**Pedestal rock breaker boom**

**Who needs it and why**
- Our crews run ore passes for mines. Oversize rock jams the grizzly, and clearing it by hand is slow and dangerous.
- We need a fixed boom beside the grizzly, with a hydraulic hammer that breaks and rakes rock.
- We build, rebuild and repair our own equipment, the hammer included. Wear parts must change on site.

**Work**
- Reach at grizzly level, from the turning axis: 1.6 m raking inward, 3.8 m with the tool plumb
- Working fan: at least 150°
- Press the tool down with 15 kN; rake 100 kg of rock anywhere in the fan
- Hammer: about 1,000 to 1,100 J a blow, 520 to 760 blows a minute

**Site**
- Mines and open air: dust, falling ore, water, cold starts
- Concrete plinth, 1.2 m square, its top 547 mm above the grizzly
- Complete mass up to 3.5 t; no single lift over 1.2 t

**Supply and control**
- Our standard power unit stands apart: 37 kW, up to 110 l/min or 210 bar. Its hoses arrive from behind.
- 24 V, fused at 8 A, and CAN from the radio receiver's panel
- It must also work by hand at the machine if the radio fails.

**Safety**
- Hydraulics to ISO 4413; the arm must not drop if a hose bursts
- Electrical parts to IP65

**Volume and cost**
- 40 a year
- A mid-priced machine: cost matters, but a blocked ore pass costs more than a sturdy part.

**Making**
- A heavy fabrication and machine shop, with the usual outside trade: foundries, forges, heat treaters, platers, gear cutters, tube benders, plastics and rubber shops, and hydraulics and bearing dealers

**Design reasoning**

**Covering the grizzly**

The tool has to stand plumb at one level over a range of radii. A single long link can't do that: at grizzly height its end stands at one radius only. So I need two links and a tilting hammer. The boom is 2,160 mm between pins and the dipper 1,950 mm, with the foot pin 240 mm ahead of the swing axis. With the elbow open to 156° and the tool plumb on the grizzly, the point is 4.28 m out. With the boom at 70° and the hammer leaning 30° inward, it comes in to 1.32 m.

Pressing down is easy on the structure, because 15 kN at the far point mostly offsets the arm's weight. Prying a stuck tool is worse. The lift cylinder at its 240 bar relief gives 228 kN on a 485 mm lever, so 111 kNm about the foot pin, or 27 kN at the tool at full reach. I size the steel for that.

**Turning without a ring**

A slewing ring would turn full circle, but the fan is only 150°, and ring and gear would sit in ore dust. I hang the bracket on two 80 mm kingpins, 487 mm apart, and turn it with two cylinders. Prying puts 27 kN × 4.28 m = 116 kNm across the kingpins, so 238 kN on each. The plain part of a bronze bush, 60 × 80 mm, then sees 50 MPa, on a joint that turns slowly.

One cylinder would be cheaper, but each passes dead centre at 67°, short of the 75° I need on each side. Two 80/40 cylinders, cross-connected, give (106 + 79) kN × 156 mm = 29 kNm straight ahead. At the end, 85°, the levers are 154 and 45 mm and work against each other: 79 × 0.154 − 106 × 0.045 leaves 7.4 kNm. Dragging 100 kg at a friction of 0.7 takes 0.7 kN × 4.28 m = 3.0 kNm, so it still rakes there.

**Three cylinders for the arm**

Lift, dipper and tilt share a 110 mm bore and a 70 mm rod, so one set of seals, glands and eyes serves all three.

- Lift: 63 kNm at the boom's lowest angle, 97 kNm near the middle. With the boom lowest, the hammer swung right out and 100 kg at its tip, I estimate a load of 61 kNm. That leaves almost nothing for friction in the pins, so the boom may stall there. The pose lies below the grizzly, where the arm has no work, but the lowest angle must be raised unless a friction sum clears it.
- Dipper: the rod side lifts with 119 kN × 480 mm = 57 kNm when stretched. I estimate a load of about 31 kNm.
- Tilt: a plain horn on the hammer's bracket gives the 120° without a linkage. Its shortest lever is 162 mm, so 19 kNm pulling and 15 pushing, against about 11.

Buckling sets the rods. The lift cylinder is 1,937 mm long when open and is pushed with 228 kN at relief. A bare 70 mm rod of that length buckles at π²EI/L² = 651 kN, a factor of 2.9, and the barrel stiffens much of the length. A 60 mm rod would leave 1.5. The tilt cylinder is 2,435 mm long, but its cap side, like the dipper's, is held to 100 bar, so the bare rod's 412 kN stands against 124 kN at relief.

**Steel for forty a year**

Forty a year won't pay for patterns or press tools, so the arm is cut plate and bought section, welded. S355 welds well and is sold in every thickness I need. Welding pulls bores out of line, so the pin bores are finished after it.

The boom is a 220 × 220 × 12 mm hollow section, with 30 mm cheeks at both ends. At the lift pin, prying at full reach bends it with 27 kN × 2.43 m = 66 kNm, which is 109 MPa. A welded box would need four long seams for the same job. The dipper does need a box: it has to fit inside the boom's fork and taper to its nose. Its 12 mm walls see about 80 MPa from prying where the cheeks end. Raking sideways at 1.6 m twists it with about 41 kNm, or 41 × 10⁶ / (2 × 164 × 199 × 12) = 52 MPa of shear. Diaphragms keep it square.

The hinges use 70 mm pins of 42CrMo4, hardened and ground, in hardened steel bushes. Raking twists the elbow with the same 41 kNm, and its two bushes take that as a couple, 146 mm apart: 281 kN on each, or 80 MPa on the plain 50 × 70 mm. That is why they are steel. Each pin is locked by a welded flag and one bolt, so it comes out with hand tools.

The base is a welded box. Its front plate is 40 mm thick, and the window for the swing cylinders has 80 mm corners, because the posts beside it carry the moment of a boom swung aside. Twelve M30 studs hold the foot. Prying with the boom 24° aside loads the outermost with about 71 kN, or 127 MPa.

**A hammer we can rebuild**

A bought hammer would save design work, but the company wants the rebuilds in its own hands. Mine is a stack of three heat-treated blocks on four M24 tie rods. The 102 mm piston has stems of 95 and 85 mm. At 120 bar, the difference between its faces, 1,414 mm², gives 17 kN, and nitrogen at 12 bar adds 6.8 kN. Over 49 mm that is 1.17 kJ before losses.

The core floats on polyurethane dampers between acetal guides, inside a plate housing with a wear-steel shoe. Tool and lower bush come out from below, and the retainer bars through slots in the housing; the bush's pin is driven out through holes below them.

**Oil and current**

The valve bank stands on the base, with hand levers opposite its solenoids. Eight hoses arch over the swing joint. Steel pipes, 25 × 3 mm, run along boom and dipper, where a hose would be cut by rock. The lift cylinder carries its over-centre valve on its barrel. Dipper and tilt have over-centre valves in the bank and hose-burst valves at the cylinders. The valve driver sits inside the base, on the rear hatch. The arm carries no sensors, since the operator steers by eye.

**Putting it up, and keeping it going**

The base goes onto levelling nuts, then the bracket onto its kingpins. The swing cylinders go in through the hatch. Boom, dipper and hammer follow, each with its cylinder, and the hoses come last. The hammer core is closed and tested on the bench, and lowered into its housing as one unit.

**Check against the brief**

- Reach: met, 1.32 m raking and 4.28 m plumb.
- Fan: met, 170°.
- Pressing with 15 kN: met at both ends of the reach. The far one takes 15 kN × 4.04 m = 61 kNm about the foot pin; the lift pulls with 119 kN × 485 mm = 58, and the hammer's weight adds about 36. At the near one the dipper pushes with 95 kN × 361 mm = 34 kNm against 29.
- Raking 100 kg: met; only 1.7 kN of sideways force is left at the buffers at full reach.
- Hammer: about 1,000 to 1,100 J and 520 to 760 blows a minute estimated, to be tested.
- Mass: budget 2,850 kg, and heavier weldments could bring it to about 3.1 t. To be weighed; both are under 3.5 t. The heaviest lift is the hammer, about 920 kg of the 1.2 t allowed.
- Plinth: met in size, the foundation plate is 860 × 900 mm. The studs' hold in the concrete, at 71 kN, needs a sum before release.
- Site: hinges, kingpins and rods have wipers against dust and water. The valve bank and the arching hoses still need a guard against falling ore; none is drawn.
- Supply: met by the pressure limits and a 24 V CAN driver whose solenoids draw 6 A at most, with five on at once.
- Hand control: levers provided, but they need the pump. Whether its panel can run it with the radio dead is a question for the buyer.
- Hose burst and ISO 4413: valves provided, to be tested. Those on the rod sides of dipper and tilt shut only at 80 l/min, so a smaller tear can let a rod run out at up to 0.24 m/s. Both cylinders must get over-centre valves of their own, as the lift has. ISO 4413 is missed as long as cold oil can drive the cushions above their seals' rating.
- IP65: the driver is IP67 and the loom's gland IP68; socket and solenoid plugs are to be confirmed.
- Cost: not costed. Grinding the outer plates' edges adds noticeable labour, which I accept for hands, hoses and paint.

The swing is the weak spot. At a steady flow it speeds up from 8 to about 18°/s toward its ends. The rubber buffers can't hold the drive, so the cylinders' cushions do the braking. In hot oil a blow is left over, which is why the swing rods are 42CrMo4. In cold oil, and with 170 bar on the cap sides of dipper and tilt, I estimate cushion peaks of 410 to 490 bar at dipper, tilt and swing, above the piston seals' 400, so the oil must be warm before anyone runs to the ends at full speed. Mines start cold, so I can't leave that to the crew.

170 bar on the 110 mm piston makes 325 bar round the cushion's 76 mm sleeve even at low speed. The arm's weight adds most at the dipper: with the boom raised, the hammer swung out and 100 kg at its tip, I estimate 18 kNm on a 248 mm lever, or another 146 bar. So the cap sides of dipper and tilt are held to 100 bar, which makes 191 + 146 = 337 bar. That costs force, but the dipper still pushes with 95 kN × 480 mm = 46 kNm at full reach, where pressing with 15 kN takes 15 kN × 2.05 m = 31 kNm at most.

Speed adds to those 337 bar, and the swing keeps its full pressure. The dipper, tilt and swing sections of the valve bank therefore have adjustable stops on their spools' travel, which work by lever and radio alike. How far they must close is still to be worked out: before release, a test with cold oil must find settings that keep the peaks below 400 bar, and they cost speed in warm oil too. The model doesn't have these settings.

design.py (build123d, millimetres) builds the pieces and their assembly, and ends with product, the parts list, where each made piece names the folder of its shop programs. Its other words: bodies: what moves as one, the first standing still; joins: how the copies of a body hold; joints: a tree, each at 0 in the pose drawn; after: joints that move first; holds_by: the pair that keeps a setting, or hand, or load; stops: copies that meet at the end of a range; loops: pins that close a linkage; cables: drawn only; order: each copy with the way it comes from, and how far; show: about six seconds of the product at work; stands: false if it is held, hung or bolted down; mounted: what a wall, door or bench holds; yearly: how many are made in a year; spec: the ratings, loads, sizes and flows of such a product; drives: what moves each axis; tools: tool points with their payload. Part 1 of 4:

FILE: design.py
"""Pedestal rock breaker boom: base, swing bracket, boom, dipper and a boxed hydraulic hammer, moved by five cylinders.

The origin lies on the swing axis, at the level of the grizzly; the base's own lies above it, on the concrete plinth.
Each link has a frame with its pivot as origin, x along it and y along its pins; places on a link are (x, z) in that frame.
"""

import math
from collections import defaultdict
from types import SimpleNamespace as Sizes
from typing import NamedTuple

from build123d import *


# ---------------------------------------------------------------- axes and pins
PLINTH = 547  # its top above the grizzly, on which the tool's point stands
FOOT_PIN = (240, 745)  # on the bracket
LIFT_BASE = (490, 330)  # on the bracket
BOOM_LENGTH, BOOM_ANGLE = 2160, 49.5
LIFT_ROD = (1630, -270)  # on the boom
DIPPER_BASE = (290, 240)  # on the boom
DIPPER_LENGTH, DIPPER_ANGLE = 1950, -28.5
TAIL = (-560, 220)  # on the dipper
TILT_BASE = (10, 465)  # on the dipper
HAMMER_ANGLE = -21
HORN = (435, 190)  # on the head bracket
SWING_Z = 480  # level of the swing cylinders
SWING_BASE = (-460, 110)  # (x, y) of their trunnions
SWING_ROD = (125, 170)  # (x, y) of their rod pins
SWING_RANGE, LIFT_RANGE, DIPPER_RANGE, TILT_RANGE = (-85, 85), (-69.5, 20.5), (-56, 54), (-20, 100)

KINGPIN, HINGE_PIN, CYLINDER_PIN, SWING_PIN = 80, 70, 60, 50
PIN_PLAY = 0.08  # comes off the pin
PRESS, BEARING_PRESS = 0.09, 0.03  # a bush, and a bearing, is this much larger than its seat
BUSH_PLAY = 0.15  # on a bush's bore; half of it closes when the bush is pressed in
WELD_GAP, CUT_GAP, ROOT_GAP = 0.4, 2, 2  # round what is welded into a machined or laser-cut hole, and into a plasma-cut one; at the root of a butt weld
EDGE_BREAK = 0.5  # on the cut edges of the outer plates, for hands, hoses and paint
ROOT_R, SMALL_ROOT_R = 1, 0.5  # in the inside corners of hardened pieces
PIN_SPIGOT, FLAG_T, FLAG_R, FLAG_ARM, FLAG_BOLT = 40, 12, 45, 80, 16  # flags lie on the far side
FLAG_BEVEL = 8  # on the spigot; the flag's weld fills it flush
NIPPLE_THREAD, NIPPLE_PITCH, GREASE_WAY, GREASE_DEEP = 16, 1.5, 6, 140  # for DIN 3404 nipples
FORK = 110  # half the gap of each hinge's fork
CHEEK_T, DOUBLER_T, DOUBLER_R, DOUBLER_LENGTH = 30, 20, 80, 215
HINGE_WIDTH, HINGE_BOSS, HINGE_SEAT, HINGE_BUSH_LENGTH, HINGE_SEAL_H = 216, 130, 85, 60, 5
HINGE_TUBE_BORE, SHIM_T, FORK_BOSS = 80, 1.5, 100
EYE_GAP = 23  # half the gap between the bosses at a cylinder's eye
PIN_BOSS, PIN_BOSS_SPIGOT = 110, 90

# ---------------------------------------------------------------- base
FOUNDATION_T, FOUNDATION_LIP = 30, 30
ANCHOR, ANCHOR_HOLE, ANCHOR_NUT_AF, ANCHOR_NUT_H, ANCHOR_HEIGHT = 30, 33, 46, 26, 130
ANCHORS = [(-150 - 140 * k, side * 375) for side in (-1, 1) for k in range(6)]
FOOT_X, FOOT_SIZE, FOOT_OPENING, FOOT_T = -500, (800, 840), (480, 500), 40
FOOT_Z = FOUNDATION_T + ANCHOR_NUT_H
BOX_Z, BOX_TOP = FOOT_Z + FOOT_T, 830
BOX_REAR, BOX_FRONT, BOX_HALF, WALL_T = -870, -215, 300, 15
FRONT_T, FRONT_HALF, WINDOW = 40, 320, (480, 230)
WINDOW_R = 80  # the posts beside the window carry the swung boom's moment into these corners
DECK_REAR, DECK_T = -420, 50
COVER_T, COVER_HALF = 15, 310
COVER_BOLTS = (-830, -645, -460)
EAR_T, EAR_R, EAR_ROOT = 50, 115, 135
EAR_LEVELS = (150, 293, 637, 780)
EAR_RING_T = 30
KNUCKLE_T, KNUCKLE_SEAT, KINGPIN_SEAL_H, THRUST_T, THRUST_D = 80, 95, 5, 6.3, 160  # a thrust washer lies on each face of a knuckle, faced to leave 0.4 of lift
STOP_Y, STOP_T, STOP_FRONT, STOP_Z = 245, 80, -139.8, (190, 342)  # the bracket meets a buffer at each end of the swing's range
BUFFER_D, BUFFER_H, BUFFER_Z, BUFFER_STUD = 75, 50, 285, (12, 37)
WING_T, WING_GAP, WING_R, WING_END = 30, 76, 55, 330
SHELF_DEPTH, SHELF_T, SHELF_GAP = 120, 40, 186
VALVE_X, VALVE_SECTION, VALVE_PORT_Y, VALVE_H = -540, 50, 35, 120  # x of the middle section
VALVE_BOLTS = [(x, y) for x in (-170, 95) for y in (-100, 100)]
CROSSOVER_AT, CROSSOVER_SIZE, CROSSOVER_PORT, CROSSOVER_BOLT = (-510, 215), (110, 100, 85), 22, 38
LOOM, LOOM_GLAND, LOOM_HOLE = 12, 20, (-810, 235)
HATCH_Z, HATCH_SIZE, HATCH_OPENING, HATCH_T = 580, (530, 440), (440, 400), 10  # in the rear wall
HATCH_BOLTS = [(a * 245, HATCH_Z + b * 175) for a in (-1, 1) for b in (-1, 1)]
DRIVER_Z, DRIVER_SCREWS, SOCKET_AT = 670, 90, (-185, 740)  # on the hatch

# ---------------------------------------------------------------- swing bracket
BRACKET_REAR, BRACKET_FRONT, BRACKET_T, BRACKET_R = 140, 400, 30, 100
BRACKET_HALF = HINGE_WIDTH / 2
BRACKET_INNER = BRACKET_HALF - BRACKET_T
KNUCKLE_LEVELS = [z + EAR_T + THRUST_T for z in EAR_LEVELS[::2]]
BRACKET_Z = (KNUCKLE_LEVELS[0], KNUCKLE_LEVELS[1] + KNUCKLE_T)
BRACKET_WEB_T, BRACKET_WEB_Z = 20, (440, 610)

# ---------------------------------------------------------------- boom
TUBE, TUBE_WALL, TUBE_R, TUBE_Z = 220, 12, 30, -40  # square hollow section to EN 10219
TUBE_FROM, TUBE_TO, TUBE_MITRE = 215, 1960, 35
BULKHEADS, END_PLATE_LAND = (395, 1935), 8  # the end plate and the first bulkhead stand under the ends of the lugs
LUG_INNER, LUG_R, LUG_FRONT, LUG_WAIST = 38, 80, 410, 170  # the lug's front edge flares out to its foot below the cylinder's cap
PIPE, PIPE_WALL, PIPE_BEND, PIPE_FROM, PIPE_TO = 25, 3, 50, (355, 225), 2050
PIPE_SPREAD, PIPE_KICK = 75, (2010, 65, 40)  # the tilt pipe's ends stand off the hammer pipe's, for a spanner: at the foot; x, length and angle at the elbow
TWIN_AT, TWIN_Z, TWIN_PITCH, TWIN_LENGTH, TWIN_H = (510, 1975), 102, 36, 67, 37  # clamps to DIN 3015-3, group 3
CLAMP_PAD = (30, 60, 20)  # lifts the pipes off the plates, so that their unions turn
BOOM_PIPE_Y = FORK + CHEEK_T + CLAMP_PAD[2] + TWIN_H / 2

# ---------------------------------------------------------------- dipper
DIPPER_T, DIPPER_CHEEK_T, DIPPER_INSET, NOSE_R = 12, 20, 8, 85
DIPPER_HALF = HINGE_WIDTH / 2 - DIPPER_CHEEK_T
DIPPER_INNER = DIPPER_HALF - DIPPER_T
DIPPER_TOP, DIPPER_HEEL, DIPPER_KNEE = (-365, 420), (-398, 195), (1650, -100)
KNEE_RADIUS = 40
CHIN_DRAIN, CHIN_DRAIN_AT = 16, 50  # lets water out of the box: diameter, and distance from the bottom plate's nose end
DIAPHRAGMS = (15, 650, 1400)  # along the top plate
BACKING, BACKING_WALL, BACKING_FROM, BACKING_LENGTH = 20, 3, 45, 1950
DIPPER_PIPE = [(575, 130), (590, 236), (1020, 172), (1270, 10)]
CLAMP_AT = ((1, 110), (2, 190))  # leg of the pipe, and distance along it
CLAMP_PITCH, CLAMP_LENGTH, CLAMP_H, CLAMP_W = 33, 50, 36, 30  # clamps to DIN 3015-1, group 3

# ---------------------------------------------------------------- cylinders
# back: the cap's outer face from the barrel's pivot; nose, chamber, seat, screwed and flange: the gland's lengths; stud: its thread, and lengths in piston and rod
# pilot: the seat that centres the piston on its stop tube, or on the rod itself
# rod: on the arm it is sized against buckling, fully out with the cap side at its relief pressure
ARM = Sizes(bore=110, tube=130, rod=70, neck=95, back=95, cap=47, piston=70, pilot=46, stud=(36, 36, 41), spear=30, spear_length=22, spear_play=0.2, head=150, seat_d=116,
            thread=125, nose=12, chamber=38, seat=18, screwed=36, flange=12, guides=(30, 58), seal_w=7.5, seal_h=10, port=22, spot=34)
SWING = Sizes(bore=80, tube=100, rod=40, neck=60, back=-371, cap=42, piston=64, pilot=40, stud=(27, 28, 32), spear=26, spear_length=34, spear_play=0.1, head=120, seat_d=86,
              thread=95, nose=4, chamber=34, seat=16, screwed=30, flange=10, guides=(2, 48), seal_w=5, seal_h=7, port=18, spot=28)
# lengths of tube, rod, stop tube and its collar, which is clamped between piston and rod; working pressures on the cap side and the rod side
# line: where the pipe to the head begins, from the barrel's pivot
LIFT_CYLINDER = Sizes(name="Lift", size=ARM, tube=863, rod=932, stop=85, collar=5, bar=(210, 210))
DIPPER_CYLINDER = Sizes(name="Dipper", size=ARM, tube=1097, rod=1139, stop=45, collar=5, bar=(100, 210), line=460)
TILT_CYLINDER = Sizes(name="Tilt", size=ARM, tube=1093, rod=1250, stop=195, collar=65, bar=(100, 210), line=420)
SWING_CYLINDER = Sizes(name="Swing", size=SWING, tube=463, rod=506, stop=0, collar=-8, bar=(210, 210))
STOP_TUBE = 95  # it lies on the rod behind the piston, and ends the stroke at the gland
# Cushions brake the ends of each stroke: the piston's spear enters the cap, and the stop tube's sleeve the gland, and the oil leaves by their play.
SLEEVE, SLEEVE_LENGTH, SLEEVE_PLAY, CUSHION_CHAMBER, CUSHION_HOLE = 76, 24, 0.15, (82, 14), 10
CAP_SPIGOT, SPIGOT_PLAY, CAP_BEVEL, HEAD_BEVEL = 6, 0.06, 9, 10  # the spigot centres the cap, and backs its weld
HEAD_LEAD, BARREL_LEAD = 8, (1, 3)  # cones that lead the piston's seals in: the head's length; the barrel's on the diameter, and length
ROD_LEAD = (0.9, 2.5)  # only ground, so the gland comes up to it over a fitting cone that is screwed into the rod
FINE_PITCH, THREAD_RELIEF, ROD_SEAT = 2, 6, 8
PORT_PITCH, SPOT_DEEP = 1.5, 3  # ports to ISO 9974-1
STUD = {16: 12, 18: 12, 22: 14, 27: 16, 30: 16, 36: 16}  # lengths of the studs of fittings and plugs, by thread
GUIDE_T, GUIDE_W, WIPER_W, WIPER_H, WIPER_LIP, RUN_GAP = 1.5, 15, 4, 6, (5, 2), 0.25  # the lip that keeps a wiper in: over the rod's diameter, and length
PISTON_LAND, PISTON_RIM = 8, 3  # between a piston's two seals, whose heels bear on it; outside each guide band
PORT_RING, PORT_RING_CORD, PORT_RING_DEEP, LIP_FLARE = 24, 3, 2.4, 0.1
SEAT_RING_CORD, SEAT_RING_DEEP, SEAT_RING_W = 4, 3.2, 5.2
BACK_UP_T = 1.4  # a spiral PTFE ring, as ISO 3601-4 type T1, shuts the gap behind an O-ring; the groove is this much wider for each
NOSE_RIM, NOSE_RIM_BORE = 3, STOP_TUBE + 2  # an arm cylinder's gland reaches this far past its stop face, to carry the cushion ring's groove
TRUNNION_SIZE, TRUNNION_SEAT, TRUNNION_DEEP, TRUNNION_BUSH_LENGTH = (100, 140, 180), 70, 33, 35
EYE_R, EYE_T, EYE_NECK, EYE_STEP = 65, 40, (80, ARM.rod), 68
GE_OUTER, GE_BALL, GE_INNER_W, GE_OUTER_W = 90, 80, 44, 36  # GE60 to ISO 12240-1
SWING_EYE_R, SWING_EYE_T, SWING_EYE_SEAT = 45, 70, 60
LINE, LINE_WALL, LINE_BEND, LINE_Z = 16, 2, 32, 92  # pipes on the barrels
BAND_AT, BAND_W, BAND_T = 50, 24, 0.8  # the band lies this far along its pipe
HOLDING_AT, HOLDING_SIZE, HOLDING_PAD, HOLDING_SCREWS = 405, (180, 70, 44), (130, 30, 12), 15
ELBOW_RISE, ELBOW_REACH, COUPLING, PIPE_SEAT = 20, 38, 32, 16
HOSE_END, UNION = 70, 80  # lengths up to where the hose begins

# ---------------------------------------------------------------- head bracket and housing
HEAD_Z, HEAD_T, HEAD_X, HEAD_SIZE = -210, 30, 150, (500, 420)
HEAD_BOLTS = [(HEAD_X + 140 * (k - 1.5), side * 182) for side in (-1, 1) for k in range(4)]
HEAD_WEB = (320, 130, 20)  # x, height and thickness
HEAD_WASHER = (37, 21, 3)
CORE_X = 100  # the tool's axis
CORE, CORE_BAR, GUIDE_PLATE_T, GUIDE_LEAD, GUIDE_R = (210, 220), 280, 19.2, 5, 7
TOP_DAMPER_T, BOTTOM_DAMPER_T, SLIP = 60, 40, 0.4  # the guides are skimmed to suit the welded housing, with this play on each of their faces
BOTTOM_DAMPER_R = 80  # its corners leave it room to bulge between the guides
ROOM = [size / 2 + GUIDE_PLATE_T + 2 * SLIP for size in CORE]  # half the room in the housing
HOUSING_T, HOUSING_WALL_T, SHOE_T, STRIP_T, STRIP_H = 20, 15, 25, 15, 110
HOUSING_TOP, HOUSING_FOOT = HEAD_Z - 2 * HEAD_T, -1530
BACK_TOP, BACK_KNEE, BACK_FOOT, HOUSING_FRONT, TOE = (-80, HOUSING_TOP), (-108, -945), (-45, -1056), 248, -85
BACK_COVER_T, BACK_BOLTS = 6, (50, 340, 630)
SLOPE_T, GUSSET_X, GUSSET_T, RIB_T = 10, 160, 15, 12
GUIDE_FOOT, CORE_FLOAT = 60, 12  # the back guide's ears; room for the core to move on its dampers
FLANGE_BAY = (-80, 216)  # x and width of the opening that passes valve block and accumulator

# ---------------------------------------------------------------- hammer core
GAS_HEAD_LENGTH, BODY_LENGTH, FRONT_HEAD_LENGTH = 316, 470, 410
FRONT_HEAD_Z = HOUSING_FOOT + BOTTOM_DAMPER_T
BODY_Z = FRONT_HEAD_Z + FRONT_HEAD_LENGTH
GAS_HEAD_Z = BODY_Z + BODY_LENGTH
TIE, TIE_SHANK, TIE_HOLE, TIE_THREAD, TIE_AT = 24, 22, 25, 60, 78
TIES = [(a * TIE_AT, b * TIE_AT) for a in (-1, 1) for b in (-1, 1)]
NUT_POCKET_TOP, NUT_POCKET_H, NUT_POCKET_X, NUT_POCKET_Y, NUT_POCKET_R = 60, 38, 46.5, 59.5, 10.5
TIE_LENGTH = GAS_HEAD_LENGTH + BODY_LENGTH + NUT_POCKET_TOP + 2 * 28
SEAT, CARRIER_SPIGOT, CARRIER_PLAY = 130, 15, 0.3  # the play lets the blocks close on each other
# deep and chamber: from the cylinder's end; the rest from the carrier's inner end
LOWER = Sizes(name="Lower", stem=95, deep=115, chamber=148, dashpot=27, drain=42, buffer=55, seals=(66,), wiper=83, rings=(32, 55))
UPPER = Sizes(name="Upper", stem=85, deep=80, chamber=140, dashpot=0, drain=18, buffer=31, seals=(43, 62), wiper=0, rings=(8, 31, 85))
DASHPOT_PLAY, BUFFER_RING_H = 0.15, 6
DRAIN, DRAIN_W, DRAIN_Y, DRAIN_PLUG = 6, 8, 28, (22, 12)
BODY_BORE, CHAMBER, GAS_CHAMBER, GAS_DEEP = 102, 115, 110, 155
STRIKE_Z, PISTON_LENGTH, BLOW, OVERRUN = -55, 565, 70, 30  # where the piston strikes, from the cylinder's foot; its travel above and below that
WAIST, LAND_PLAY, BALANCE_GROOVE = 92, 0.08, (3, 1)  # width and depth of the three grooves that centre each land
LANDS = ((173, 226), (305, 375))  # from the strike face
GALLERY_Y, PILOT_Y, OILWAY, GALLERY = 32, 73, 18, 20.5
PORTS = {"pressure": (-GALLERY_Y, 130), "pilot": (0, 173), "return": (GALLERY_Y, 209), "accumulator": (-GALLERY_Y, 305), "drive": (0, 345),
         "drain": (GALLERY_Y, 375)}  # (y, z)
PORT_BORES = {"pressure": OILWAY, "pilot": 10, "return": OILWAY, "accumulator": OILWAY, "drive": 22, "drain": 10}
BORE_GALLERY, BORE_GALLERIES = 114, {"pilot": 12, "return": 20}  # rings round the piston at these ports: diameter, and widths
FEED_X = -80  # the oilway up to the accumulator, and the seals' drain beside it
BLOCK_Z, BLOCK_T, BLOCK_HALF = (104, 400), 70, 100
BLOCK_BOLTS = [(y, z) for y in (-52, 52) for z in (150, 275)]
BLOCK_DOWELS, DOWEL, DOWEL_LENGTH, BLOCK_COUNTERBORE = (235, 290), 10, 24, (22, 13)
SPOOL, SPOOL_HEAD, SPOOL_STEP, SPOOL_TRAVEL, SPOOL_PLAY, SPOOL_PLUGS = 28, 34, 38, 14, 0.04, (30, 36)
RING_GALLERY = 40  # takes the supply and the return round the spool
HAMMER_PORT, HAMMER_PORT_PITCH, OILWAY_PLUG, HAMMER_ELBOW = 27, 2, 22, (32, 105)
ACCUMULATOR_Z, ACCUMULATOR_BOLTS, ACCUMULATOR_FLANGE = 140, (35, 75), 36
GAS_VALVE, GAS_VALVE_AT, VALVE_POCKET, NIPPLE_POCKET = 16, (-48, 140), (36, 18), (24, 12)  # valves and nipples lie below the core's faces
CORE_EYEBOLT, DECK_EYEBOLT = 20, 24  # tapped holes for lifting
TOOL, TOOL_PLAY, TOOL_LENGTH, TOOL_POINT, TOOL_HEAD, TOOL_DROP = 100, 0.3, 934, 170, (80, 50), 36  # it drops out of the piston's reach
FRONT_HEAD_BORE, FRONT_NOSE, UPPER_BUSH_LENGTH, LOWER_BUSH_LENGTH, LOWER_BUSH_SEAT = 110, (170, 65), 140, 180, 150
RETAINER, RETAINER_HOLE, RETAINER_LENGTH, RETAINER_Y, RETAINER_Z, RETAINER_PLAY = 40, 41, 153.4, 60, 145, 0.2
LOCK_PIN, LOCK_X, LOCK_Z = 16, 85, 135
BUSH_PIN_Y, BUSH_PIN_Z, TOOL_NIPPLE, TOOL_NIPPLE_Z, BREATHER_Z = 67.5, 55, 10, (25, 275), 375
FEED_GROOVE = (8, 2)  # width and depth of the rings that take grease and air round the tool bushes
DUST_RING = (116, 15, 20, 93)  # outside, width, distance from the bush's end, and free bore

RELIEF_ABOVE, HAMMER_PRESSURE = 30, 160  # bar: port reliefs above each port's working pressure, and the hammer's limit
FEED_FORCE = 15000  # N with which the boom holds the tool on the rock

X, Y, Z = Vector(1, 0, 0), Vector(0, 1, 0), Vector(0, 0, 1)
ON_FACE = (Align.CENTER, Align.CENTER, Align.MIN)
UNDER_FACE = (Align.CENTER, Align.CENTER, Align.MAX)
COARSE = {6: 1, 8: 1.25, 10: 1.5, 12: 1.75, 16: 2, 20: 2.5, 24: 3, 30: 3.5}
HEXAGON = {8: (13, 5.3, 6.8), 10: (16, 6.4, 8.4), 16: (24, 10, 14.8), 20: (30, 12.5, 18), 24: (36, 15, 21.5)}  # flats, head, nut
PLUGS = {22: (27, 4, 10, 7.5), 30: (36, 4, 17, 9), 36: (42, 5, 19, 10.5)}  # collar, its height, key, its depth, as DIN 908
SOCKET_HEAD = {6: (10, 5), 8: (13, 6), 12: (18, 10)}  # head, key


# ================================================================ drawing aids
def polar(origin, length, angle):
    return (origin[0] + length * math.cos(math.radians(angle)), origin[1] + length * math.sin(math.radians(angle)))


def heading(a, b):
    return math.degrees(math.atan2(b[1] - a[1], b[0] - a[0]))


def tangent(a, b):
    """The straight from circle a to circle b, each (x, y, r) and left of it; a negative r lies on the right."""
    turn = heading(a, b) - math.degrees(math.asin((b[2] - a[2]) / math.dist(a[:2], b[:2])))
    return polar(a, a[2], turn - 90), polar(b, b[2], turn - 90)


def outline(*corners):
    """A plate's outline, anticlockwise: (x, y) is a corner, (x, y, r) a round about that centre, hollow if r is negative."""
    rounds = [(*corner, 0)[:3] for corner in corners]
    sides = [tangent(a, b) for a, b in zip(rounds, rounds[1:] + rounds[:1])]
    with BuildSketch() as sketch:
        with BuildLine():
            for k, (start, end) in enumerate(sides):
                before = sides[k - 1]
                if math.dist(before[1], start) > 0.001:
                    TangentArc(before[1], start, tangent=Vector(before[1]) - Vector(before[0]))
                Line(start, end)
        make_face()
    return sketch.sketch


def section(*points):
    """Half the section of a turned piece, as (diameter, z)."""
    with BuildSketch(Plane.XZ) as sketch:
        with BuildLine():
            Polyline([(d / 2, z) for d, z in points], close=True)
        make_face()
    return sketch.sketch


def sleeve(outer, inner, length, lead=1, z=0):
    """Half the section of a ring whose edges are all broken."""
    top = z + length
    return section((inner + 2 * lead, z), (outer - 2 * lead, z), (outer, z + lead), (outer, top - lead), (outer - 2 * lead, top),
                   (inner + 2 * lead, top), (inner, top - lead), (inner, z + lead))


def band(outer, inner, z, width):
    """Half the section of a plain ring or groove."""
    return section((inner, z), (outer, z), (outer, z + width), (inner, z + width))


def rims(builder, *corners):
    """The round edges of a turned piece at those (diameter, z)."""
    return [edge for edge in builder.edges().filter_by(GeomType.CIRCLE) if any(math.dist((2 * edge.radius, edge.arc_center.Z), corner) < 0.01 for corner in corners)]


def groove(builder, floor, mouth, z, width):
    """Turns a groove with round corners into a piece that is hardened."""
    revolve(band(floor, mouth, z, width), mode=Mode.SUBTRACT)
    fillet(rims(builder, (floor, z), (floor, z + width)), SMALL_ROOT_R)


def hexagon(flats, plane=Plane.XY):
    with BuildSketch(plane) as sketch:
        RegularPolygon(flats / 2, 6, major_radius=False, rotation=30)
    return sketch.sketch


class Drilled(NamedTuple):
    """A drilled hole: depth to the drill's shoulder, and its thread if it has one."""
    at: tuple
    along: tuple
    d: float
    depth: float
    thread: float = 0
    pitch: float = 0
    threaded: float = 0


class Recess(Drilled):
    """A shallow, milled hole with a flat floor."""


def tapped(at, along, thread, threaded, pitch=None, depth=None):
    pitch = pitch or COARSE[thread]
    return Drilled(at, along, round(thread - pitch, 1), depth or threaded + 3 * pitch, thread, pitch, threaded)


def through(points, thickness, d=None, thread=None):
    """Holes down through a plate."""
    if thread:
        return [tapped((x, y, thickness), (0, 0, -1), thread, thickness + 2 * COARSE[thread]) for x, y in points]
    return [Drilled((x, y, thickness), (0, 0, -1), d, thickness + 1) for x, y in points]


def drill(holes):
    """Takes the holes out of the piece that is being built."""
    for hole in holes:
        mouth = [(hole.thread, 0), (hole.thread, hole.threaded), (hole.d, hole.threaded)] if hole.thread else [(hole.d, 0)]
        shape = section((0, 0), *mouth, (hole.d, hole.depth), (0, hole.depth + (0 if isinstance(hole, Recess) else 0.3 * hole.d)))
        revolve(Plane(hole.at, z_dir=hole.along).location * shape, Axis(hole.at, hole.along), mode=Mode.SUBTRACT)


def seat(face, d, deep):
    """Bores a flat-bottomed seat with a lead-in into that face."""
    revolve(face.location * section((0, 0), (0, -deep), (d, -deep), (d, -1), (d + 2, 0)), Axis(face.origin, face.z_dir), mode=Mode.SUBTRACT)


def break_edges(plate):
    """Chamfers a plate's outline and openings on both faces."""
    chamfer(plate.faces().filter_by(Axis.Z).edges(), EDGE_BREAK)


def break_ends(strip):
    """Chamfers the ends of a strip along x, whose sides are welded."""
    edges = strip.edges().filter_by(Axis.Y).sort_by(Axis.X)
    chamfer([*edges[:2], *edges[-2:]], EDGE_BREAK)


def boss_hole(d):
    """A plasma-cut hole for a boss without a shoulder. Three flats centre the boss, and are dressed to fit it; the weld covers the gap"""
    with BuildSketch() as hole:
        Circle((d + CUT_GAP) / 2)
        RegularPolygon((d + PIN_PLAY) / 2, 3, major_radius=False, mode=Mode.INTERSECT)
    return hole.sketch


def flag_hole(pin, angle, thickness):
    """The tapped hole for the bolt of a pin's flag; both cheeks have it, so that the pin goes in from either side."""
    return through([polar(pin, FLAG_ARM, angle)], thickness, thread=FLAG_BOLT)


# ================================================================ base
FOUNDATION_HOLES = [Drilled((x, y, 0), (0, 0, 1), ANCHOR_HOLE, FOUNDATION_T + 1) for x, y in ANCHORS]
FOOT_HOLES = through(ANCHORS, FOOT_T, ANCHOR_HOLE)
SIDE_TOP, FRONT_REAR, BOX_INNER = BOX_TOP - COVER_T, BOX_FRONT - FRONT_T, BOX_HALF - WALL_T
BASE_SIDE_HOLES = [tapped((x, SIDE_TOP, WALL_T / 2), (0, -1, 0), 8, 20) for x in COVER_BOLTS]
BASE_REAR_HOLES = through(HATCH_BOLTS, WALL_T, thread=10)
HATCH_HOLES = [*through(HATCH_BOLTS, HATCH_T, 11), *through([(y, DRIVER_Z) for y in (-DRIVER_SCREWS, DRIVER_SCREWS)], HATCH_T, thread=6),
               tapped((*SOCKET_AT, HATCH_T), (0, 0, -1), 16, HATCH_T + 3, 1.5)]
TOP_COVER_HOLES = [*through([(x, side * (BOX_HALF - WALL_T / 2)) for side in (-1, 1) for x in COVER_BOLTS], COVER_T, 9),
                   *through([(VALVE_X + x, y) for x, y in VALVE_BOLTS], COVER_T, thread=10),
                   tapped((*LOOM_HOLE, COVER_T), (0, 0, -1), LOOM_GLAND, COVER_T + 3, 1.5),
                   *through([(CROSSOVER_AT[0], CROSSOVER_AT[1] + side * CROSSOVER_BOLT) for side in (-1, 1)], COVER_T, 9)]
SWING_EAR_HOLES = flag_hole((0, 0), 180, EAR_T)
SHELF_HOLES = [hole for side in (-1, 1) for hole in flag_hole((side * SWING_BASE[1], 0), 90 - side * 90, SHELF_T)]
STOP_HOLES = [tapped((STOP_FRONT, BUFFER_Z, STOP_T / 2), (-1, 0, 0), BUFFER_STUD[0], BUFFER_STUD[1] + 4)]
DECK_HOLES = through([((DECK_REAR + FRONT_REAR) / 2, side * (BOX_INNER - 60)) for side in (-1, 1)], DECK_T, thread=DECK_EYEBOLT)


def make_foundation_plate():
    with BuildPart() as plate:
        with BuildSketch(), Locations((FOOT_X, 0)):
            RectangleRounded(*(size + 2 * FOUNDATION_LIP for size in FOOT_SIZE), 20)
            RectangleRounded(*(size + 4 * FOUNDATION_LIP for size in FOOT_OPENING), 60, mode=Mode.SUBTRACT)  # for the grout
        extrude(amount=FOUNDATION_T)
        break_edges(plate)
        drill(FOUNDATION_HOLES)
        chamfer(rims(plate, (ANCHOR_HOLE, 0)), EDGE_BREAK)  # leads the plate over the studs
    return plate.part


def make_foot_plate():
    with BuildPart() as plate:
        with BuildSketch(), Locations((FOOT_X, 0)):
            RectangleRounded(*FOOT_SIZE, 15)
            with Locations((-30, 0)):
                RectangleRounded(*FOOT_OPENING, 60, mode=Mode.SUBTRACT)
        extrude(amount=FOOT_T)
        break_edges(plate)
        drill(FOOT_HOLES)
    return plate.part


def make_base_front():
    with BuildPart() as plate:
        with BuildSketch():
            with Locations((0, (BOX_Z + BOX_TOP) / 2)):
                Rectangle(2 * FRONT_HALF, BOX_TOP - BOX_Z)
            with Locations((0, SWING_Z)):
                RectangleRounded(*WINDOW, WINDOW_R, mode=Mode.SUBTRACT)
        extrude(amount=FRONT_T)
        break_edges(plate)
    return plate.part


def make_base_side():
    with BuildPart() as plate:
        with BuildSketch():
            add(outline((BOX_REAR, BOX_Z), (FRONT_REAR - 120, BOX_Z), (FRONT_REAR - 50, BOX_Z + 45, -70), (FRONT_REAR, BOX_Z + 115),
                        (FRONT_REAR, BOX_TOP - DECK_T), (DECK_REAR, BOX_TOP - DECK_T), (DECK_REAR, SIDE_TOP), (BOX_REAR, SIDE_TOP)))
            with Locations((BOX_REAR + 100, BOX_Z + 85)):  # hand hole, with vents above it
                RectangleRounded(120, 90, 20, mode=Mode.SUBTRACT)
                with Locations((0, 110)), GridLocations(34, 0, 4, 1):
                    SlotOverall(80, 18.5, rotation=90, mode=Mode.SUBTRACT)
        extrude(amount=WALL_T)
        break_edges(plate)
        drill(BASE_SIDE_HOLES)
    return plate.part


def make_base_rear():
    with BuildPart() as plate:
        with BuildSketch():
            with Locations((0, (BOX_Z + SIDE_TOP) / 2)):
                Rectangle(2 * BOX_INNER, SIDE_TOP - BOX_Z)
            with Locations((0, BOX_Z + 130)):
                RectangleRounded(360, 200, 50, mode=Mode.SUBTRACT)  # the lower trunnion pins are fitted and greased through it
            with Locations((0, HATCH_Z)):
                RectangleRounded(*HATCH_OPENING, 30, mode=Mode.SUBTRACT)
        extrude(amount=WALL_T)
        break_edges(plate)
        drill(BASE_REAR_HOLES)
    return plate.part


def make_hatch():  # carries the valve driver, and opens the way for the swing cylinders
    with BuildPart() as plate:
        with BuildSketch(), Locations((0, HATCH_Z)):
            RectangleRounded(*HATCH_SIZE, 15)
        extrude(amount=HATCH_T)
        break_edges(plate)
        drill(HATCH_HOLES)
    return plate.part


def make_deck():
    with BuildPart() as plate:
        rear = DECK_REAR + ROOT_GAP
        extrude(outline((rear, -BOX_HALF), (FRONT_REAR, -FRONT_HALF), (FRONT_REAR, FRONT_HALF), (rear, BOX_HALF)), DECK_T)
        break_edges(plate)
        drill(DECK_HOLES)
    return plate.part


def make_top_cover():
    with BuildPart() as plate:
        with BuildSketch():
            with Locations(((BOX_REAR + DECK_REAR) / 2 - 1, 0)):
                RectangleRounded(DECK_REAR - BOX_REAR, 2 * COVER_HALF, 10)
            with Locations(CROSSOVER_AT):
                SlotCenterToCenter(2 * CROSSOVER_PORT, 40, mode=Mode.SUBTRACT)  # for the swing hoses
        extrude(amount=COVER_T)
        break_edges(plate)
        drill(TOP_COVER_HOLES)
    return plate.part


def bore_with_lead_in(d, thickness, at=(0, 0)):
    """Bores a plate for a pin or bush, with a chamfer at the top."""
    with Locations((*at, thickness)):
        CounterSinkHole(d / 2, d / 2 + 1, thickness, counter_sink_angle=90)


def make_swing_ear():
    with BuildPart() as ear:
        extrude(outline((BOX_FRONT, -EAR_ROOT), (0, 0, EAR_R), (BOX_FRONT, EAR_ROOT)), EAR_T)
        break_edges(ear)
        bore_with_lead_in(KINGPIN, EAR_T)
        drill(SWING_EAR_HOLES)
    return ear.part


def make_ear_ring():
    with BuildPart() as ring:
        revolve(band(2 * EAR_R - 16, KINGPIN + 10, 0, EAR_RING_T))
    return ring.part


def make_cylinder_shelf():
    with BuildPart() as shelf:
        Box(2 * BOX_INNER, SHELF_DEPTH, SHELF_T, align=ON_FACE)
        for side in (-1, 1):
            bore_with_lead_in(CYLINDER_PIN, SHELF_T, (side * SWING_BASE[1], 0))
        drill(SHELF_HOLES)
    return shelf.part


def make_swing_stop():
    low, high = STOP_Z
    with BuildPart() as stop:
        extrude(outline((BOX_FRONT, low + 40), (STOP_FRONT - 25, low + 25, 25), (STOP_FRONT, high), (BOX_FRONT, high)), STOP_T)
        drill(STOP_HOLES)
    return stop.part


# ================================================================ swing bracket
BRACKET_SIDE_HOLES = flag_hole(LIFT_BASE, 180, BRACKET_T)
WING_HOLES = flag_hole(SWING_ROD, 0, WING_T)


def make_bracket_side():
    with BuildPart() as plate:
        with BuildSketch():
            add(outline((BRACKET_REAR, BRACKET_Z[0]), (*LIFT_BASE, BRACKET_R), (BRACKET_FRONT + 35, LIFT_BASE[1] + BRACKET_R + 35, -35),
                        (BRACKET_FRONT - 80, BRACKET_WEB_Z[1], 80), (*FOOT_PIN, BRACKET_R)))
            with Locations(FOOT_PIN):
                add(boss_hole(HINGE_BOSS), mode=Mode.SUBTRACT)
            with Locations(LIFT_BASE):
                Circle((PIN_BOSS_SPIGOT + CUT_GAP) / 2, mode=Mode.SUBTRACT)
        extrude(amount=BRACKET_T)
        break_edges(plate)
        drill(BRACKET_SIDE_HOLES)
    return plate.part


def make_bracket_back():
    with BuildPart() as plate:
        Box(2 * BRACKET_INNER, BRACKET_Z[1] - BRACKET_Z[0], BRACKET_T, align=(Align.CENTER, Align.MIN, Align.MIN))
        break_edges(plate)
    return plate.part


def make_bracket_web():
    with BuildPart() as plate:
        Box(2 * BRACKET_INNER, BRACKET_WEB_Z[1] - BRACKET_WEB_Z[0], BRACKET_WEB_T, align=(Align.CENTER, Align.MIN, Align.MIN))
    return plate.part


def make_knuckle():
    with BuildPart() as knuckle:
        extrude(outline((BRACKET_REAR, -BRACKET_HALF), (BRACKET_REAR, BRACKET_HALF), (0, 0, BRACKET_HALF)), KNUCKLE_T)
        break_edges(knuckle)
        bore_with_lead_in(KNUCKLE_SEAT, KNUCKLE_T)
    return knuckle.part


def make_wing():
    with BuildPart() as wing:
        extrude(outline((BRACKET_REAR, BRACKET_HALF), (WING_END, BRACKET_HALF), (WING_END, BRACKET_HALF + 18), (*SWING_ROD, WING_R)), WING_T)
        bore_with_lead_in(SWING_PIN, WING_T, SWING_ROD)
        drill(WING_HOLES)
    return wing.part


# ================================================================ boom
ELBOW = (BOOM_LENGTH, 0)
TUBE_TOP, TUBE_BOTTOM = TUBE_Z + TUBE / 2, TUBE_Z - TUBE / 2
CHEEK_TOP = TUBE_TOP + 18
HAMMER_PIPE_Z, TILT_PIPE_Z = TWIN_Z - TWIN_PITCH / 2, TWIN_Z + TWIN_PITCH / 2
BOOM_HAMMER_PIPE = [PIPE_FROM, (PIPE_FROM[0], HAMMER_PIPE_Z), (PIPE_TO, HAMMER_PIPE_Z)]
BOOM_TILT_PIPE = [(PIPE_FROM[0] + PIPE_SPREAD, PIPE_FROM[1]), (PIPE_FROM[0] + PIPE_SPREAD, TILT_PIPE_Z), (PIPE_KICK[0], TILT_PIPE_Z),
                  polar((PIPE_KICK[0], TILT_PIPE_Z), *PIPE_KICK[1:])]
CLAMP_PAD_HOLES = [*through([(0, 0)], CLAMP_PAD[2], thread=8), *through([(0, side * CLAMP_PITCH / 2) for side in (-1, 1)], CLAMP_PAD[2], thread=6)]
HEAD_CHEEK_HOLES = flag_hole(LIFT_ROD, 60, CHEEK_T)
DOUBLER_HOLES = flag_hole((0, 0), 0, DOUBLER_T)
LUG_HOLES = flag_hole(DIPPER_BASE, 240, CHEEK_T)


def clamp_ear(x):
    """Corners of the ear that carries a pipe clamp on a cheek's top edge."""
    return (x + 45, CHEEK_TOP), (x, TWIN_Z + 15, 22), (x - 45, CHEEK_TOP)


def make_boom_tube():
    with BuildPart() as tube:
        with BuildSketch(Plane.YZ):
            RectangleRounded(TUBE, TUBE, TUBE_R)
            RectangleRounded(TUBE - 2 * TUBE_WALL, TUBE - 2 * TUBE_WALL, TUBE_R - TUBE_WALL, mode=Mode.SUBTRACT)
        extrude(amount=TUBE_TO)
        split(bisect_by=Plane((TUBE_FROM, 0, 0), z_dir=X.rotate(Axis.Y, -TUBE_MITRE)))
    return tube.part


def make_bulkhead():
    with BuildPart() as plate:
        with BuildSketch():
            RectangleRounded(TUBE - 2 * TUBE_WALL - WELD_GAP, TUBE - 2 * TUBE_WALL - WELD_GAP, TUBE_R)  # cut to suit the batch of tube; its corners clear any that this may have
            with Locations((0, -70)):
                Circle(8, mode=Mode.SUBTRACT)  # vent
        extrude(amount=TUBE_WALL)
    return plate.part


def make_boom_end_plate():  # lies on the tube's mitre
    length = round(TUBE / math.cos(math.radians(TUBE_MITRE))) - 2 * END_PLATE_LAND
    with BuildPart() as plate:
        with BuildSketch():
            RectangleRounded(TUBE - 2 * END_PLATE_LAND, length, TUBE_R - END_PLATE_LAND)
            with Locations((0, 30 - length / 2)):
                Circle(8, mode=Mode.SUBTRACT)  # drain
        extrude(amount=TUBE_WALL)
    return plate.part


def make_foot_cheek():
    with BuildPart() as cheek:
        with BuildSketch():
            add(outline((0, 0, BRACKET_R), (240, TUBE_BOTTOM + 75, 60), (565, TUBE_BOTTOM + 45, 30), (695, -5, 30), (600, CHEEK_TOP), *clamp_ear(TWIN_AT[0])))
            add(boss_hole(FORK_BOSS), mode=Mode.SUBTRACT)
            with Locations((425, 5)):
                SlotOverall(330, 65, mode=Mode.SUBTRACT)
        extrude(amount=CHEEK_T)
        break_edges(cheek)
    return cheek.part


def make_head_cheek():
    with BuildPart() as cheek:
        with BuildSketch():
            add(outline((1325, -25, 30), (1450, TUBE_BOTTOM), (1485, -195, -40), (*LIFT_ROD, 90), (*ELBOW, CHEEK_TOP), *clamp_ear(TWIN_AT[1]), (1440, CHEEK_TOP - 40, 40)))
            with Locations(ELBOW):
                add(boss_hole(FORK_BOSS), mode=Mode.SUBTRACT)
            with Locations(LIFT_ROD):
                Circle((PIN_BOSS_SPIGOT + CUT_GAP) / 2, mode=Mode.SUBTRACT)
            with Locations((1530, -22), (1805, -22)):
                SlotOverall(205, 75, mode=Mode.SUBTRACT)
        extrude(amount=CHEEK_T)
        break_edges(cheek)
        drill(HEAD_CHEEK_HOLES)
    return cheek.part


def make_doubler():
    with BuildPart() as doubler:
        with BuildSketch():
            add(outline((0, 0, DOUBLER_R), (DOUBLER_LENGTH, 0, 22)))
            add(boss_hole(FORK_BOSS), mode=Mode.SUBTRACT)
        extrude(amount=DOUBLER_T)
        break_edges(doubler)
        drill(DOUBLER_HOLES)
    return doubler.part


def make_boom_lug():
    with BuildPart() as lug:
        with BuildSketch():
            add(outline((TUBE_FROM - 70, TUBE_TOP), (LUG_FRONT, TUBE_TOP), (DIPPER_BASE[0] + 2 * LUG_R, LUG_WAIST, -LUG_R), (*DIPPER_BASE, LUG_R),
                        (45, TUBE_TOP + 45, 15)))
            with Locations(DIPPER_BASE):
                Circle((PIN_BOSS_SPIGOT + CUT_GAP) / 2, mode=Mode.SUBTRACT)
        extrude(amount=CHEEK_T)
        break_edges(lug)
        drill(LUG_HOLES)
    return lug.part


def make_clamp_pad():  # takes a twin clamp's screw, or the two of a single clamp
    with BuildPart() as pad:
        Box(*CLAMP_PAD, align=ON_FACE)
        drill(CLAMP_PAD_HOLES)
    return pad.part


def pipe(points, d, wall, radius):
    with BuildPart() as tube:
        with BuildLine() as path:
            FilletPolyline(points, radius=radius)
        with BuildSketch(Plane(points[0], z_dir=Vector(points[1]) - Vector(points[0]))):
            Circle(d / 2)
            Circle(d / 2 - wall, mode=Mode.SUBTRACT)
        sweep(path=path.wire())
    return tube.part


def make_boom_hammer_pipe():
    return pipe(BOOM_HAMMER_PIPE, PIPE, PIPE_WALL, PIPE_BEND)


def make_boom_tilt_pipe():
    return pipe(BOOM_TILT_PIPE, PIPE, PIPE_WALL, PIPE_BEND)


# ================================================================ dipper
NOSE = (DIPPER_LENGTH, 0)
TOP_END, _ = tangent((*NOSE, NOSE_R), (*DIPPER_TOP, 0))
_, BOTTOM_END = tangent((*DIPPER_KNEE, 0), (*NOSE, NOSE_R))
TOP_ANGLE, BOTTOM_ANGLE, CHIN_ANGLE = heading(DIPPER_TOP, TOP_END), heading(DIPPER_HEEL, DIPPER_KNEE), heading(DIPPER_KNEE, BOTTOM_END)
TOP_LENGTH, KNEE_BEND = math.dist(DIPPER_TOP, TOP_END), CHIN_ANGLE - BOTTOM_ANGLE
SKIN = DIPPER_INSET + DIPPER_T  # from a side plate's edge to the inside of the box
KNEE_SETBACK = (KNEE_RADIUS + SKIN) * math.tan(math.radians(KNEE_BEND / 2))
BOTTOM_LENGTH = math.dist(DIPPER_HEEL, DIPPER_KNEE) - KNEE_SETBACK
CHIN_LENGTH = math.dist(DIPPER_KNEE, BOTTOM_END) - KNEE_SETBACK
CLAMP_ANGLES = [heading(*DIPPER_PIPE[leg:leg + 2]) for leg, _ in CLAMP_AT]
CLAMPS = [(polar(DIPPER_PIPE[leg], along, angle), angle) for (leg, along), angle in zip(CLAMP_AT, CLAMP_ANGLES)]
DIPPER_CHEEK_HOLES = [*flag_hole(TAIL, 20, DIPPER_CHEEK_T), *flag_hole(TILT_BASE, 190, DIPPER_CHEEK_T)]


def above_bottom(point):
    """How far a point lies above the side plates' lower edge."""
    return math.dist(DIPPER_HEEL, point) * math.sin(math.radians(heading(DIPPER_HEEL, point) - BOTTOM_ANGLE))


DIAPHRAGM_H = round(above_bottom(polar(DIPPER_TOP, DIAPHRAGMS[0], TOP_ANGLE)) - 2 * SKIN - WELD_GAP, 1)
SADDLE_H = round(DIPPER_INSET - above_bottom((0, 0)) - HINGE_BOSS / 2, 1)


def make_dipper_side():
    with BuildPart() as plate:
        with BuildSketch():
            add(outline(DIPPER_HEEL, DIPPER_KNEE, (*NOSE, NOSE_R), DIPPER_TOP))
            with Locations(NOSE):
                Circle((HINGE_BOSS + WELD_GAP) / 2, mode=Mode.SUBTRACT)
        extrude(amount=DIPPER_T)
        break_edges(plate)
    return plate.part


def make_dipper_top():
    with BuildPart() as plate:
        Box(TOP_LENGTH, 2 * DIPPER_INNER, DIPPER_T, align=(Align.MIN, Align.CENTER, Align.MIN))
        break_ends(plate)
    return plate.part


def make_dipper_bottom():
    with BuildPart() as plate:
        with BuildLine(Plane.XZ) as path:
            run = Line((0, DIPPER_T / 2), (BOTTOM_LENGTH, DIPPER_T / 2))
            knee = JernArc(run @ 1, (1, 0), KNEE_RADIUS + DIPPER_T / 2, KNEE_BEND)
            chin = Line(knee @ 1, knee @ 1 + (knee % 1) * CHIN_LENGTH)
        with BuildSketch(Plane.YZ):
            Rectangle(2 * DIPPER_INNER, DIPPER_T, align=(Align.CENTER, Align.MIN))
        sweep(path=path.wire())
        break_ends(plate)
        with Locations(Plane(chin @ (1 - CHIN_DRAIN_AT / CHIN_LENGTH), z_dir=(chin % 1).cross(Vector(0, 1, 0)))):
            Hole(CHIN_DRAIN / 2)
    return plate.part


def make_diaphragm():  # stiffens the box against twisting
    with BuildPart() as plate:
        with BuildSketch():
            Rectangle(2 * DIPPER_INNER, DIAPHRAGM_H)
            with GridLocations(2 * DIPPER_INNER, DIAPHRAGM_H, 2, 2):
                Circle(BACKING + 4, mode=Mode.SUBTRACT)  # the backing bars run through
        extrude(amount=DIPPER_T)
    return plate.part


def make_backing_bar():  # backs a corner seam
    with BuildPart() as bar:
        extrude(outline((0, 0), (BACKING, 0), (BACKING, BACKING_WALL), (BACKING_WALL, BACKING_WALL), (BACKING_WALL, BACKING), (0, BACKING)), BACKING_LENGTH)
    return bar.part

def make_saddle():
    with BuildPart() as plate:
        Box(2 * DIPPER_INNER - 4, SADDLE_H, DIPPER_CHEEK_T, align=(Align.CENTER, Align.MIN, Align.MIN))
    return plate.part


def make_dipper_cheek():
    with BuildPart() as cheek:
        with BuildSketch():
            add(outline((*TAIL, 80), (-425, 125, -60), (-215, 60, -100), (0, 0, 100), (265, 25, -60), (500, 218, 22), (150, 375, -40), (*TILT_BASE, 82),
                        (-275, 590, -140), (-400, 290, 135)))
            add(boss_hole(HINGE_BOSS), mode=Mode.SUBTRACT)
            with Locations(TAIL, TILT_BASE):
                Circle((PIN_BOSS_SPIGOT + CUT_GAP) / 2, mode=Mode.SUBTRACT)
            with Locations((-160, 275)):
                Circle(58, mode=Mode.SUBTRACT)
            with Locations((95, 238)):
                SlotOverall(270, 90, rotation=TOP_ANGLE, mode=Mode.SUBTRACT)
        extrude(amount=DIPPER_CHEEK_T)
        break_edges(cheek)
        drill(DIPPER_CHEEK_HOLES)
    return cheek.part


def make_dipper_pipe():
    return pipe(DIPPER_PIPE, PIPE, PIPE_WALL, PIPE_BEND)


# ================================================================ bosses, bushes and pins
HINGE_SEAT_DEEP = HINGE_BUSH_LENGTH + HINGE_SEAL_H
HINGE_PIN_LENGTH = 2 * (FORK + CHEEK_T + DOUBLER_T)
KINGPIN_LENGTH = EAR_LEVELS[3] + EAR_T - EAR_LEVELS[2]
LONG_PIN_LENGTH, SHORT_PIN_LENGTH = 2 * (FORK + CHEEK_T), 2 * (LUG_INNER + CHEEK_T)
SWING_PIN_LENGTH = WING_GAP + 2 * WING_T
TRUNNION_FLOOR = TRUNNION_SIZE[2] / 2 - TRUNNION_DEEP  # from the barrel's axis
TRUNNION_PIN_LENGTH = SHELF_T + SHELF_GAP / 2 - TRUNNION_FLOOR - 2


def make_hinge_boss():
    with BuildPart() as boss:
        revolve(sleeve(HINGE_BOSS, HINGE_TUBE_BORE, HINGE_WIDTH))
        for face in (Plane.XY.offset(HINGE_WIDTH), Plane.YX):
            seat(face, HINGE_SEAT, HINGE_SEAT_DEEP)
    return boss.part


def make_fork_boss():
    with BuildPart() as boss:
        revolve(sleeve(FORK_BOSS, HINGE_PIN, CHEEK_T + DOUBLER_T))
    return boss.part


def pin_boss(inner, plate):
    """Stands between a cylinder's eye and a cheek, with its spigot through the cheek."""
    shoulder = inner - EYE_GAP
    with BuildPart() as boss:
        revolve(sleeve(PIN_BOSS_SPIGOT, CYLINDER_PIN, shoulder + plate))
        revolve(section((PIN_BOSS_SPIGOT - 4, 0), (PIN_BOSS - 4, 0), (PIN_BOSS, 2), (PIN_BOSS, shoulder), (PIN_BOSS_SPIGOT - 4, shoulder)))
    return boss.part


def make_bracket_boss():
    return pin_boss(BRACKET_INNER, BRACKET_T)


def make_cheek_boss():
    return pin_boss(FORK, CHEEK_T)


def make_lug_boss():
    return pin_boss(LUG_INNER, CHEEK_T)


def make_dipper_boss():
    return pin_boss(DIPPER_HALF, DIPPER_CHEEK_T)


def bush(bore, seat, length):
    with BuildPart() as ring:
        revolve(sleeve(seat + PRESS, bore + BUSH_PLAY, length))
        groove(ring, bore + 3, bore - 1, length / 2 - 4, 8)  # for grease
    return ring.part


def make_hinge_bush():
    """Hardened steel: the pair takes the arm's side load as a couple."""
    return bush(HINGE_PIN, HINGE_SEAT, HINGE_BUSH_LENGTH)


def make_kingpin_bush():
    return bush(KINGPIN, KNUCKLE_SEAT, KNUCKLE_T - 2 * KINGPIN_SEAL_H)


def make_trunnion_bush():
    return bush(CYLINDER_PIN, TRUNNION_SEAT, TRUNNION_BUSH_LENGTH)


def make_swing_eye_bush():
    return bush(SWING_PIN, SWING_EYE_SEAT, SWING_EYE_T)


def make_thrust_washer():
    with BuildPart() as washer:
        revolve(sleeve(THRUST_D, KINGPIN + 1, THRUST_T, 0.5))
    return washer.part


def make_shim():
    with BuildPart() as shim:
        revolve(band(HINGE_BOSS - 4, HINGE_PIN + 0.5, 0, SHIM_T))
    return shim.part


def grease_ways(d, length, from_flag=False, deep=None):
    """The nipple's hole, and the cross hole that takes its grease to the bearing."""
    deep = deep or min(length / 2, GREASE_DEEP)
    if from_flag:
        return [tapped((0, 0, length + FLAG_T), (0, 0, -1), NIPPLE_THREAD, 12, NIPPLE_PITCH, deep + FLAG_T + 4), Drilled((d / 2, 0, length - deep), (-1, 0, 0), GREASE_WAY, d / 2)]
    return [tapped((0, 0, 0), (0, 0, 1), NIPPLE_THREAD, 12, NIPPLE_PITCH, deep + 4), Drilled((d / 2, 0, deep), (-1, 0, 0), GREASE_WAY, d / 2)]


def pin(d, length, from_flag=False, deep=None):
    """Its nose is at z = 0; the flag is welded on the spigot at the other end."""
    shank = d - PIN_PLAY
    with BuildPart() as steel:
        revolve(section((0, 0), (shank - 5, 0), (shank, 4), (shank, length - 1), (shank - 2, length), (PIN_SPIGOT, length),
                        (PIN_SPIGOT, length + FLAG_T - FLAG_BEVEL), (PIN_SPIGOT - 2 * FLAG_BEVEL, length + FLAG_T), (0, length + FLAG_T)))
        fillet(rims(steel, (PIN_SPIGOT, length)), SMALL_ROOT_R)
        drill(grease_ways(d, length, from_flag, deep))
    return steel.part


def make_kingpin():
    return pin(KINGPIN, KINGPIN_LENGTH, from_flag=True)


def make_hinge_pin():
    return pin(HINGE_PIN, HINGE_PIN_LENGTH)


def make_long_cylinder_pin():
    return pin(CYLINDER_PIN, LONG_PIN_LENGTH)


def make_cylinder_pin():
    return pin(CYLINDER_PIN, HINGE_WIDTH)


def make_short_cylinder_pin():
    return pin(CYLINDER_PIN, SHORT_PIN_LENGTH)


def make_swing_pin():
    return pin(SWING_PIN, SWING_PIN_LENGTH)


TRUNNION_GREASE = SHELF_T + SHELF_GAP / 2 - TRUNNION_FLOOR - TRUNNION_BUSH_LENGTH / 2  # to the bush's groove


def make_trunnion_pin():
    return pin(CYLINDER_PIN, TRUNNION_PIN_LENGTH, True, TRUNNION_GREASE)


def make_pin_flag():
    with BuildPart() as flag:
        with BuildSketch():
            add(outline((0, 0, FLAG_R), (FLAG_ARM, 0, 22)))
            Circle(PIN_SPIGOT / 2 + SMALL_ROOT_R, mode=Mode.SUBTRACT)
            with Locations((FLAG_ARM, 0)):
                Circle(FLAG_BOLT / 2 + 1, mode=Mode.SUBTRACT)
        extrude(amount=FLAG_T)
    return flag.part


# ================================================================ cylinders
# Head and gland have z = 0 at the barrel's end.
def gland_length(size):
    return size.chamber + size.seat + size.screwed + size.flange


def seat_ring_z(size):
    return size.chamber + (size.seat - SEAT_RING_W) / 2 - 2


def gland_grooves(size):
    """Where the rod seal and the wiper begin."""
    length = gland_length(size)
    return length - 14 - size.seal_h, length - WIPER_LIP[1] - WIPER_H - 0.2


def piston_grooves(size):
    """Where the two seals begin, and the guide bands at the piston's ends."""
    land = (size.piston - PISTON_LAND) / 2
    return (land - size.seal_h - 1, land + PISTON_LAND), (PISTON_RIM, size.piston - PISTON_RIM - GUIDE_W - 0.2)


def port(size, d, z, threaded, depth=None):
    """A spot face on that diameter, and its tapped hole."""
    return [Recess((d / 2, 0, z), (-1, 0, 0), size.spot, SPOT_DEEP), tapped((d / 2 - SPOT_DEEP, 0, z), (-1, 0, 0), size.port, threaded, PORT_PITCH, depth)]


def cap_port(size):
    return port(size, size.tube, size.cap / 2 - 2, STUD[size.port] + 4, size.tube / 2 - SPOT_DEEP - 4)


def cap_floor(size):
    """Of the bore that the spear enters."""
    return size.cap / 2 - 2 - size.port / 2 + 2


def head_port(size):
    return port(size, size.head, size.chamber - size.port / 2 - 1, (size.head - size.seat_d) / 2 + 3)


def gland_holes(size):
    """For the pin spanner; and from the cushion's chamber to the port, where the gland has one."""
    radius, angles, z = (size.rod + size.head) / 4, range(45, 360, 90), SLEEVE_LENGTH - size.nose + CUSHION_CHAMBER[1] / 2
    spanner = [Drilled((*polar((0, 0), radius, angle), gland_length(size)), (0, 0, -1), 8, size.flange - 3) for angle in angles]
    oil = [Drilled((*polar((0, 0), size.bore / 2 - 5, angle), z), (*polar((0, 0), -1, angle), 0), CUSHION_HOLE, 12) for angle in angles]
    return spanner + oil * (size is ARM)


def piston_holes(size):
    """For its stud, and for the pin spanner that tightens it."""
    thread, screwed, _ = size.stud
    return [tapped((0, 0, size.piston - ROD_SEAT), (0, 0, -1), thread, screwed + 2 * FINE_PITCH, FINE_PITCH),
            *[Drilled((side * (size.bore / 2 - 18), 0, 0), (0, 0, 1), 10, 12) for side in (-1, 1)]]


def rod_holes(size):
    thread, _, screwed = size.stud
    return [tapped((0, 0, 0), (0, 0, 1), thread, screwed + 2 * FINE_PITCH, FINE_PITCH)]


def cylinder_cap(size):
    spigot, end = size.bore - SPIGOT_PLAY, size.cap + CAP_SPIGOT
    with BuildPart() as cap:
        revolve(section((0, 0), (size.tube - 6, 0), (size.tube, 3), (size.tube, size.cap - CAP_BEVEL), (size.tube - 2 * CAP_BEVEL, size.cap), (spigot, size.cap),
                        (spigot, end - 1), (spigot - 2, end), (0, end)))
        seat(Plane.XY.offset(end), size.spear, end - cap_floor(size))
        drill(cap_port(size))
    return cap.part


def cylinder_head(size):
    """Butt-welded to the barrel right through the wall, on a mandrel that centres both bores. Its cone gathers the piston's seals."""
    root, seat_end, end = size.bore + BARREL_LEAD[0], size.chamber + size.seat, gland_length(size) - size.flange
    with BuildPart() as head:
        revolve(section((root, 0), (root + 3, 0), (size.head, HEAD_BEVEL), (size.head, end - 2), (size.head - 4, end), (size.thread + 2, end),
                        (size.thread, end - 1), (size.thread, seat_end), (size.seat_d + 2, seat_end), (size.seat_d, seat_end - 3), (size.seat_d, HEAD_LEAD)))
        revolve(band(size.thread + 1, size.thread - 1, seat_end, THREAD_RELIEF), mode=Mode.SUBTRACT)
        drill(head_port(size))
    return head.part


# The cushion ring seals in the barrel's bore. The cushion presses on it from one side, and the port from the other as the rod starts back: both have a back-up ring.
NOSE_RING_Z, NOSE_RING_W = -ARM.nose, SEAT_RING_W + 2 * BACK_UP_T


def gland_start(size):
    return -size.nose - NOSE_RIM * (size is ARM)
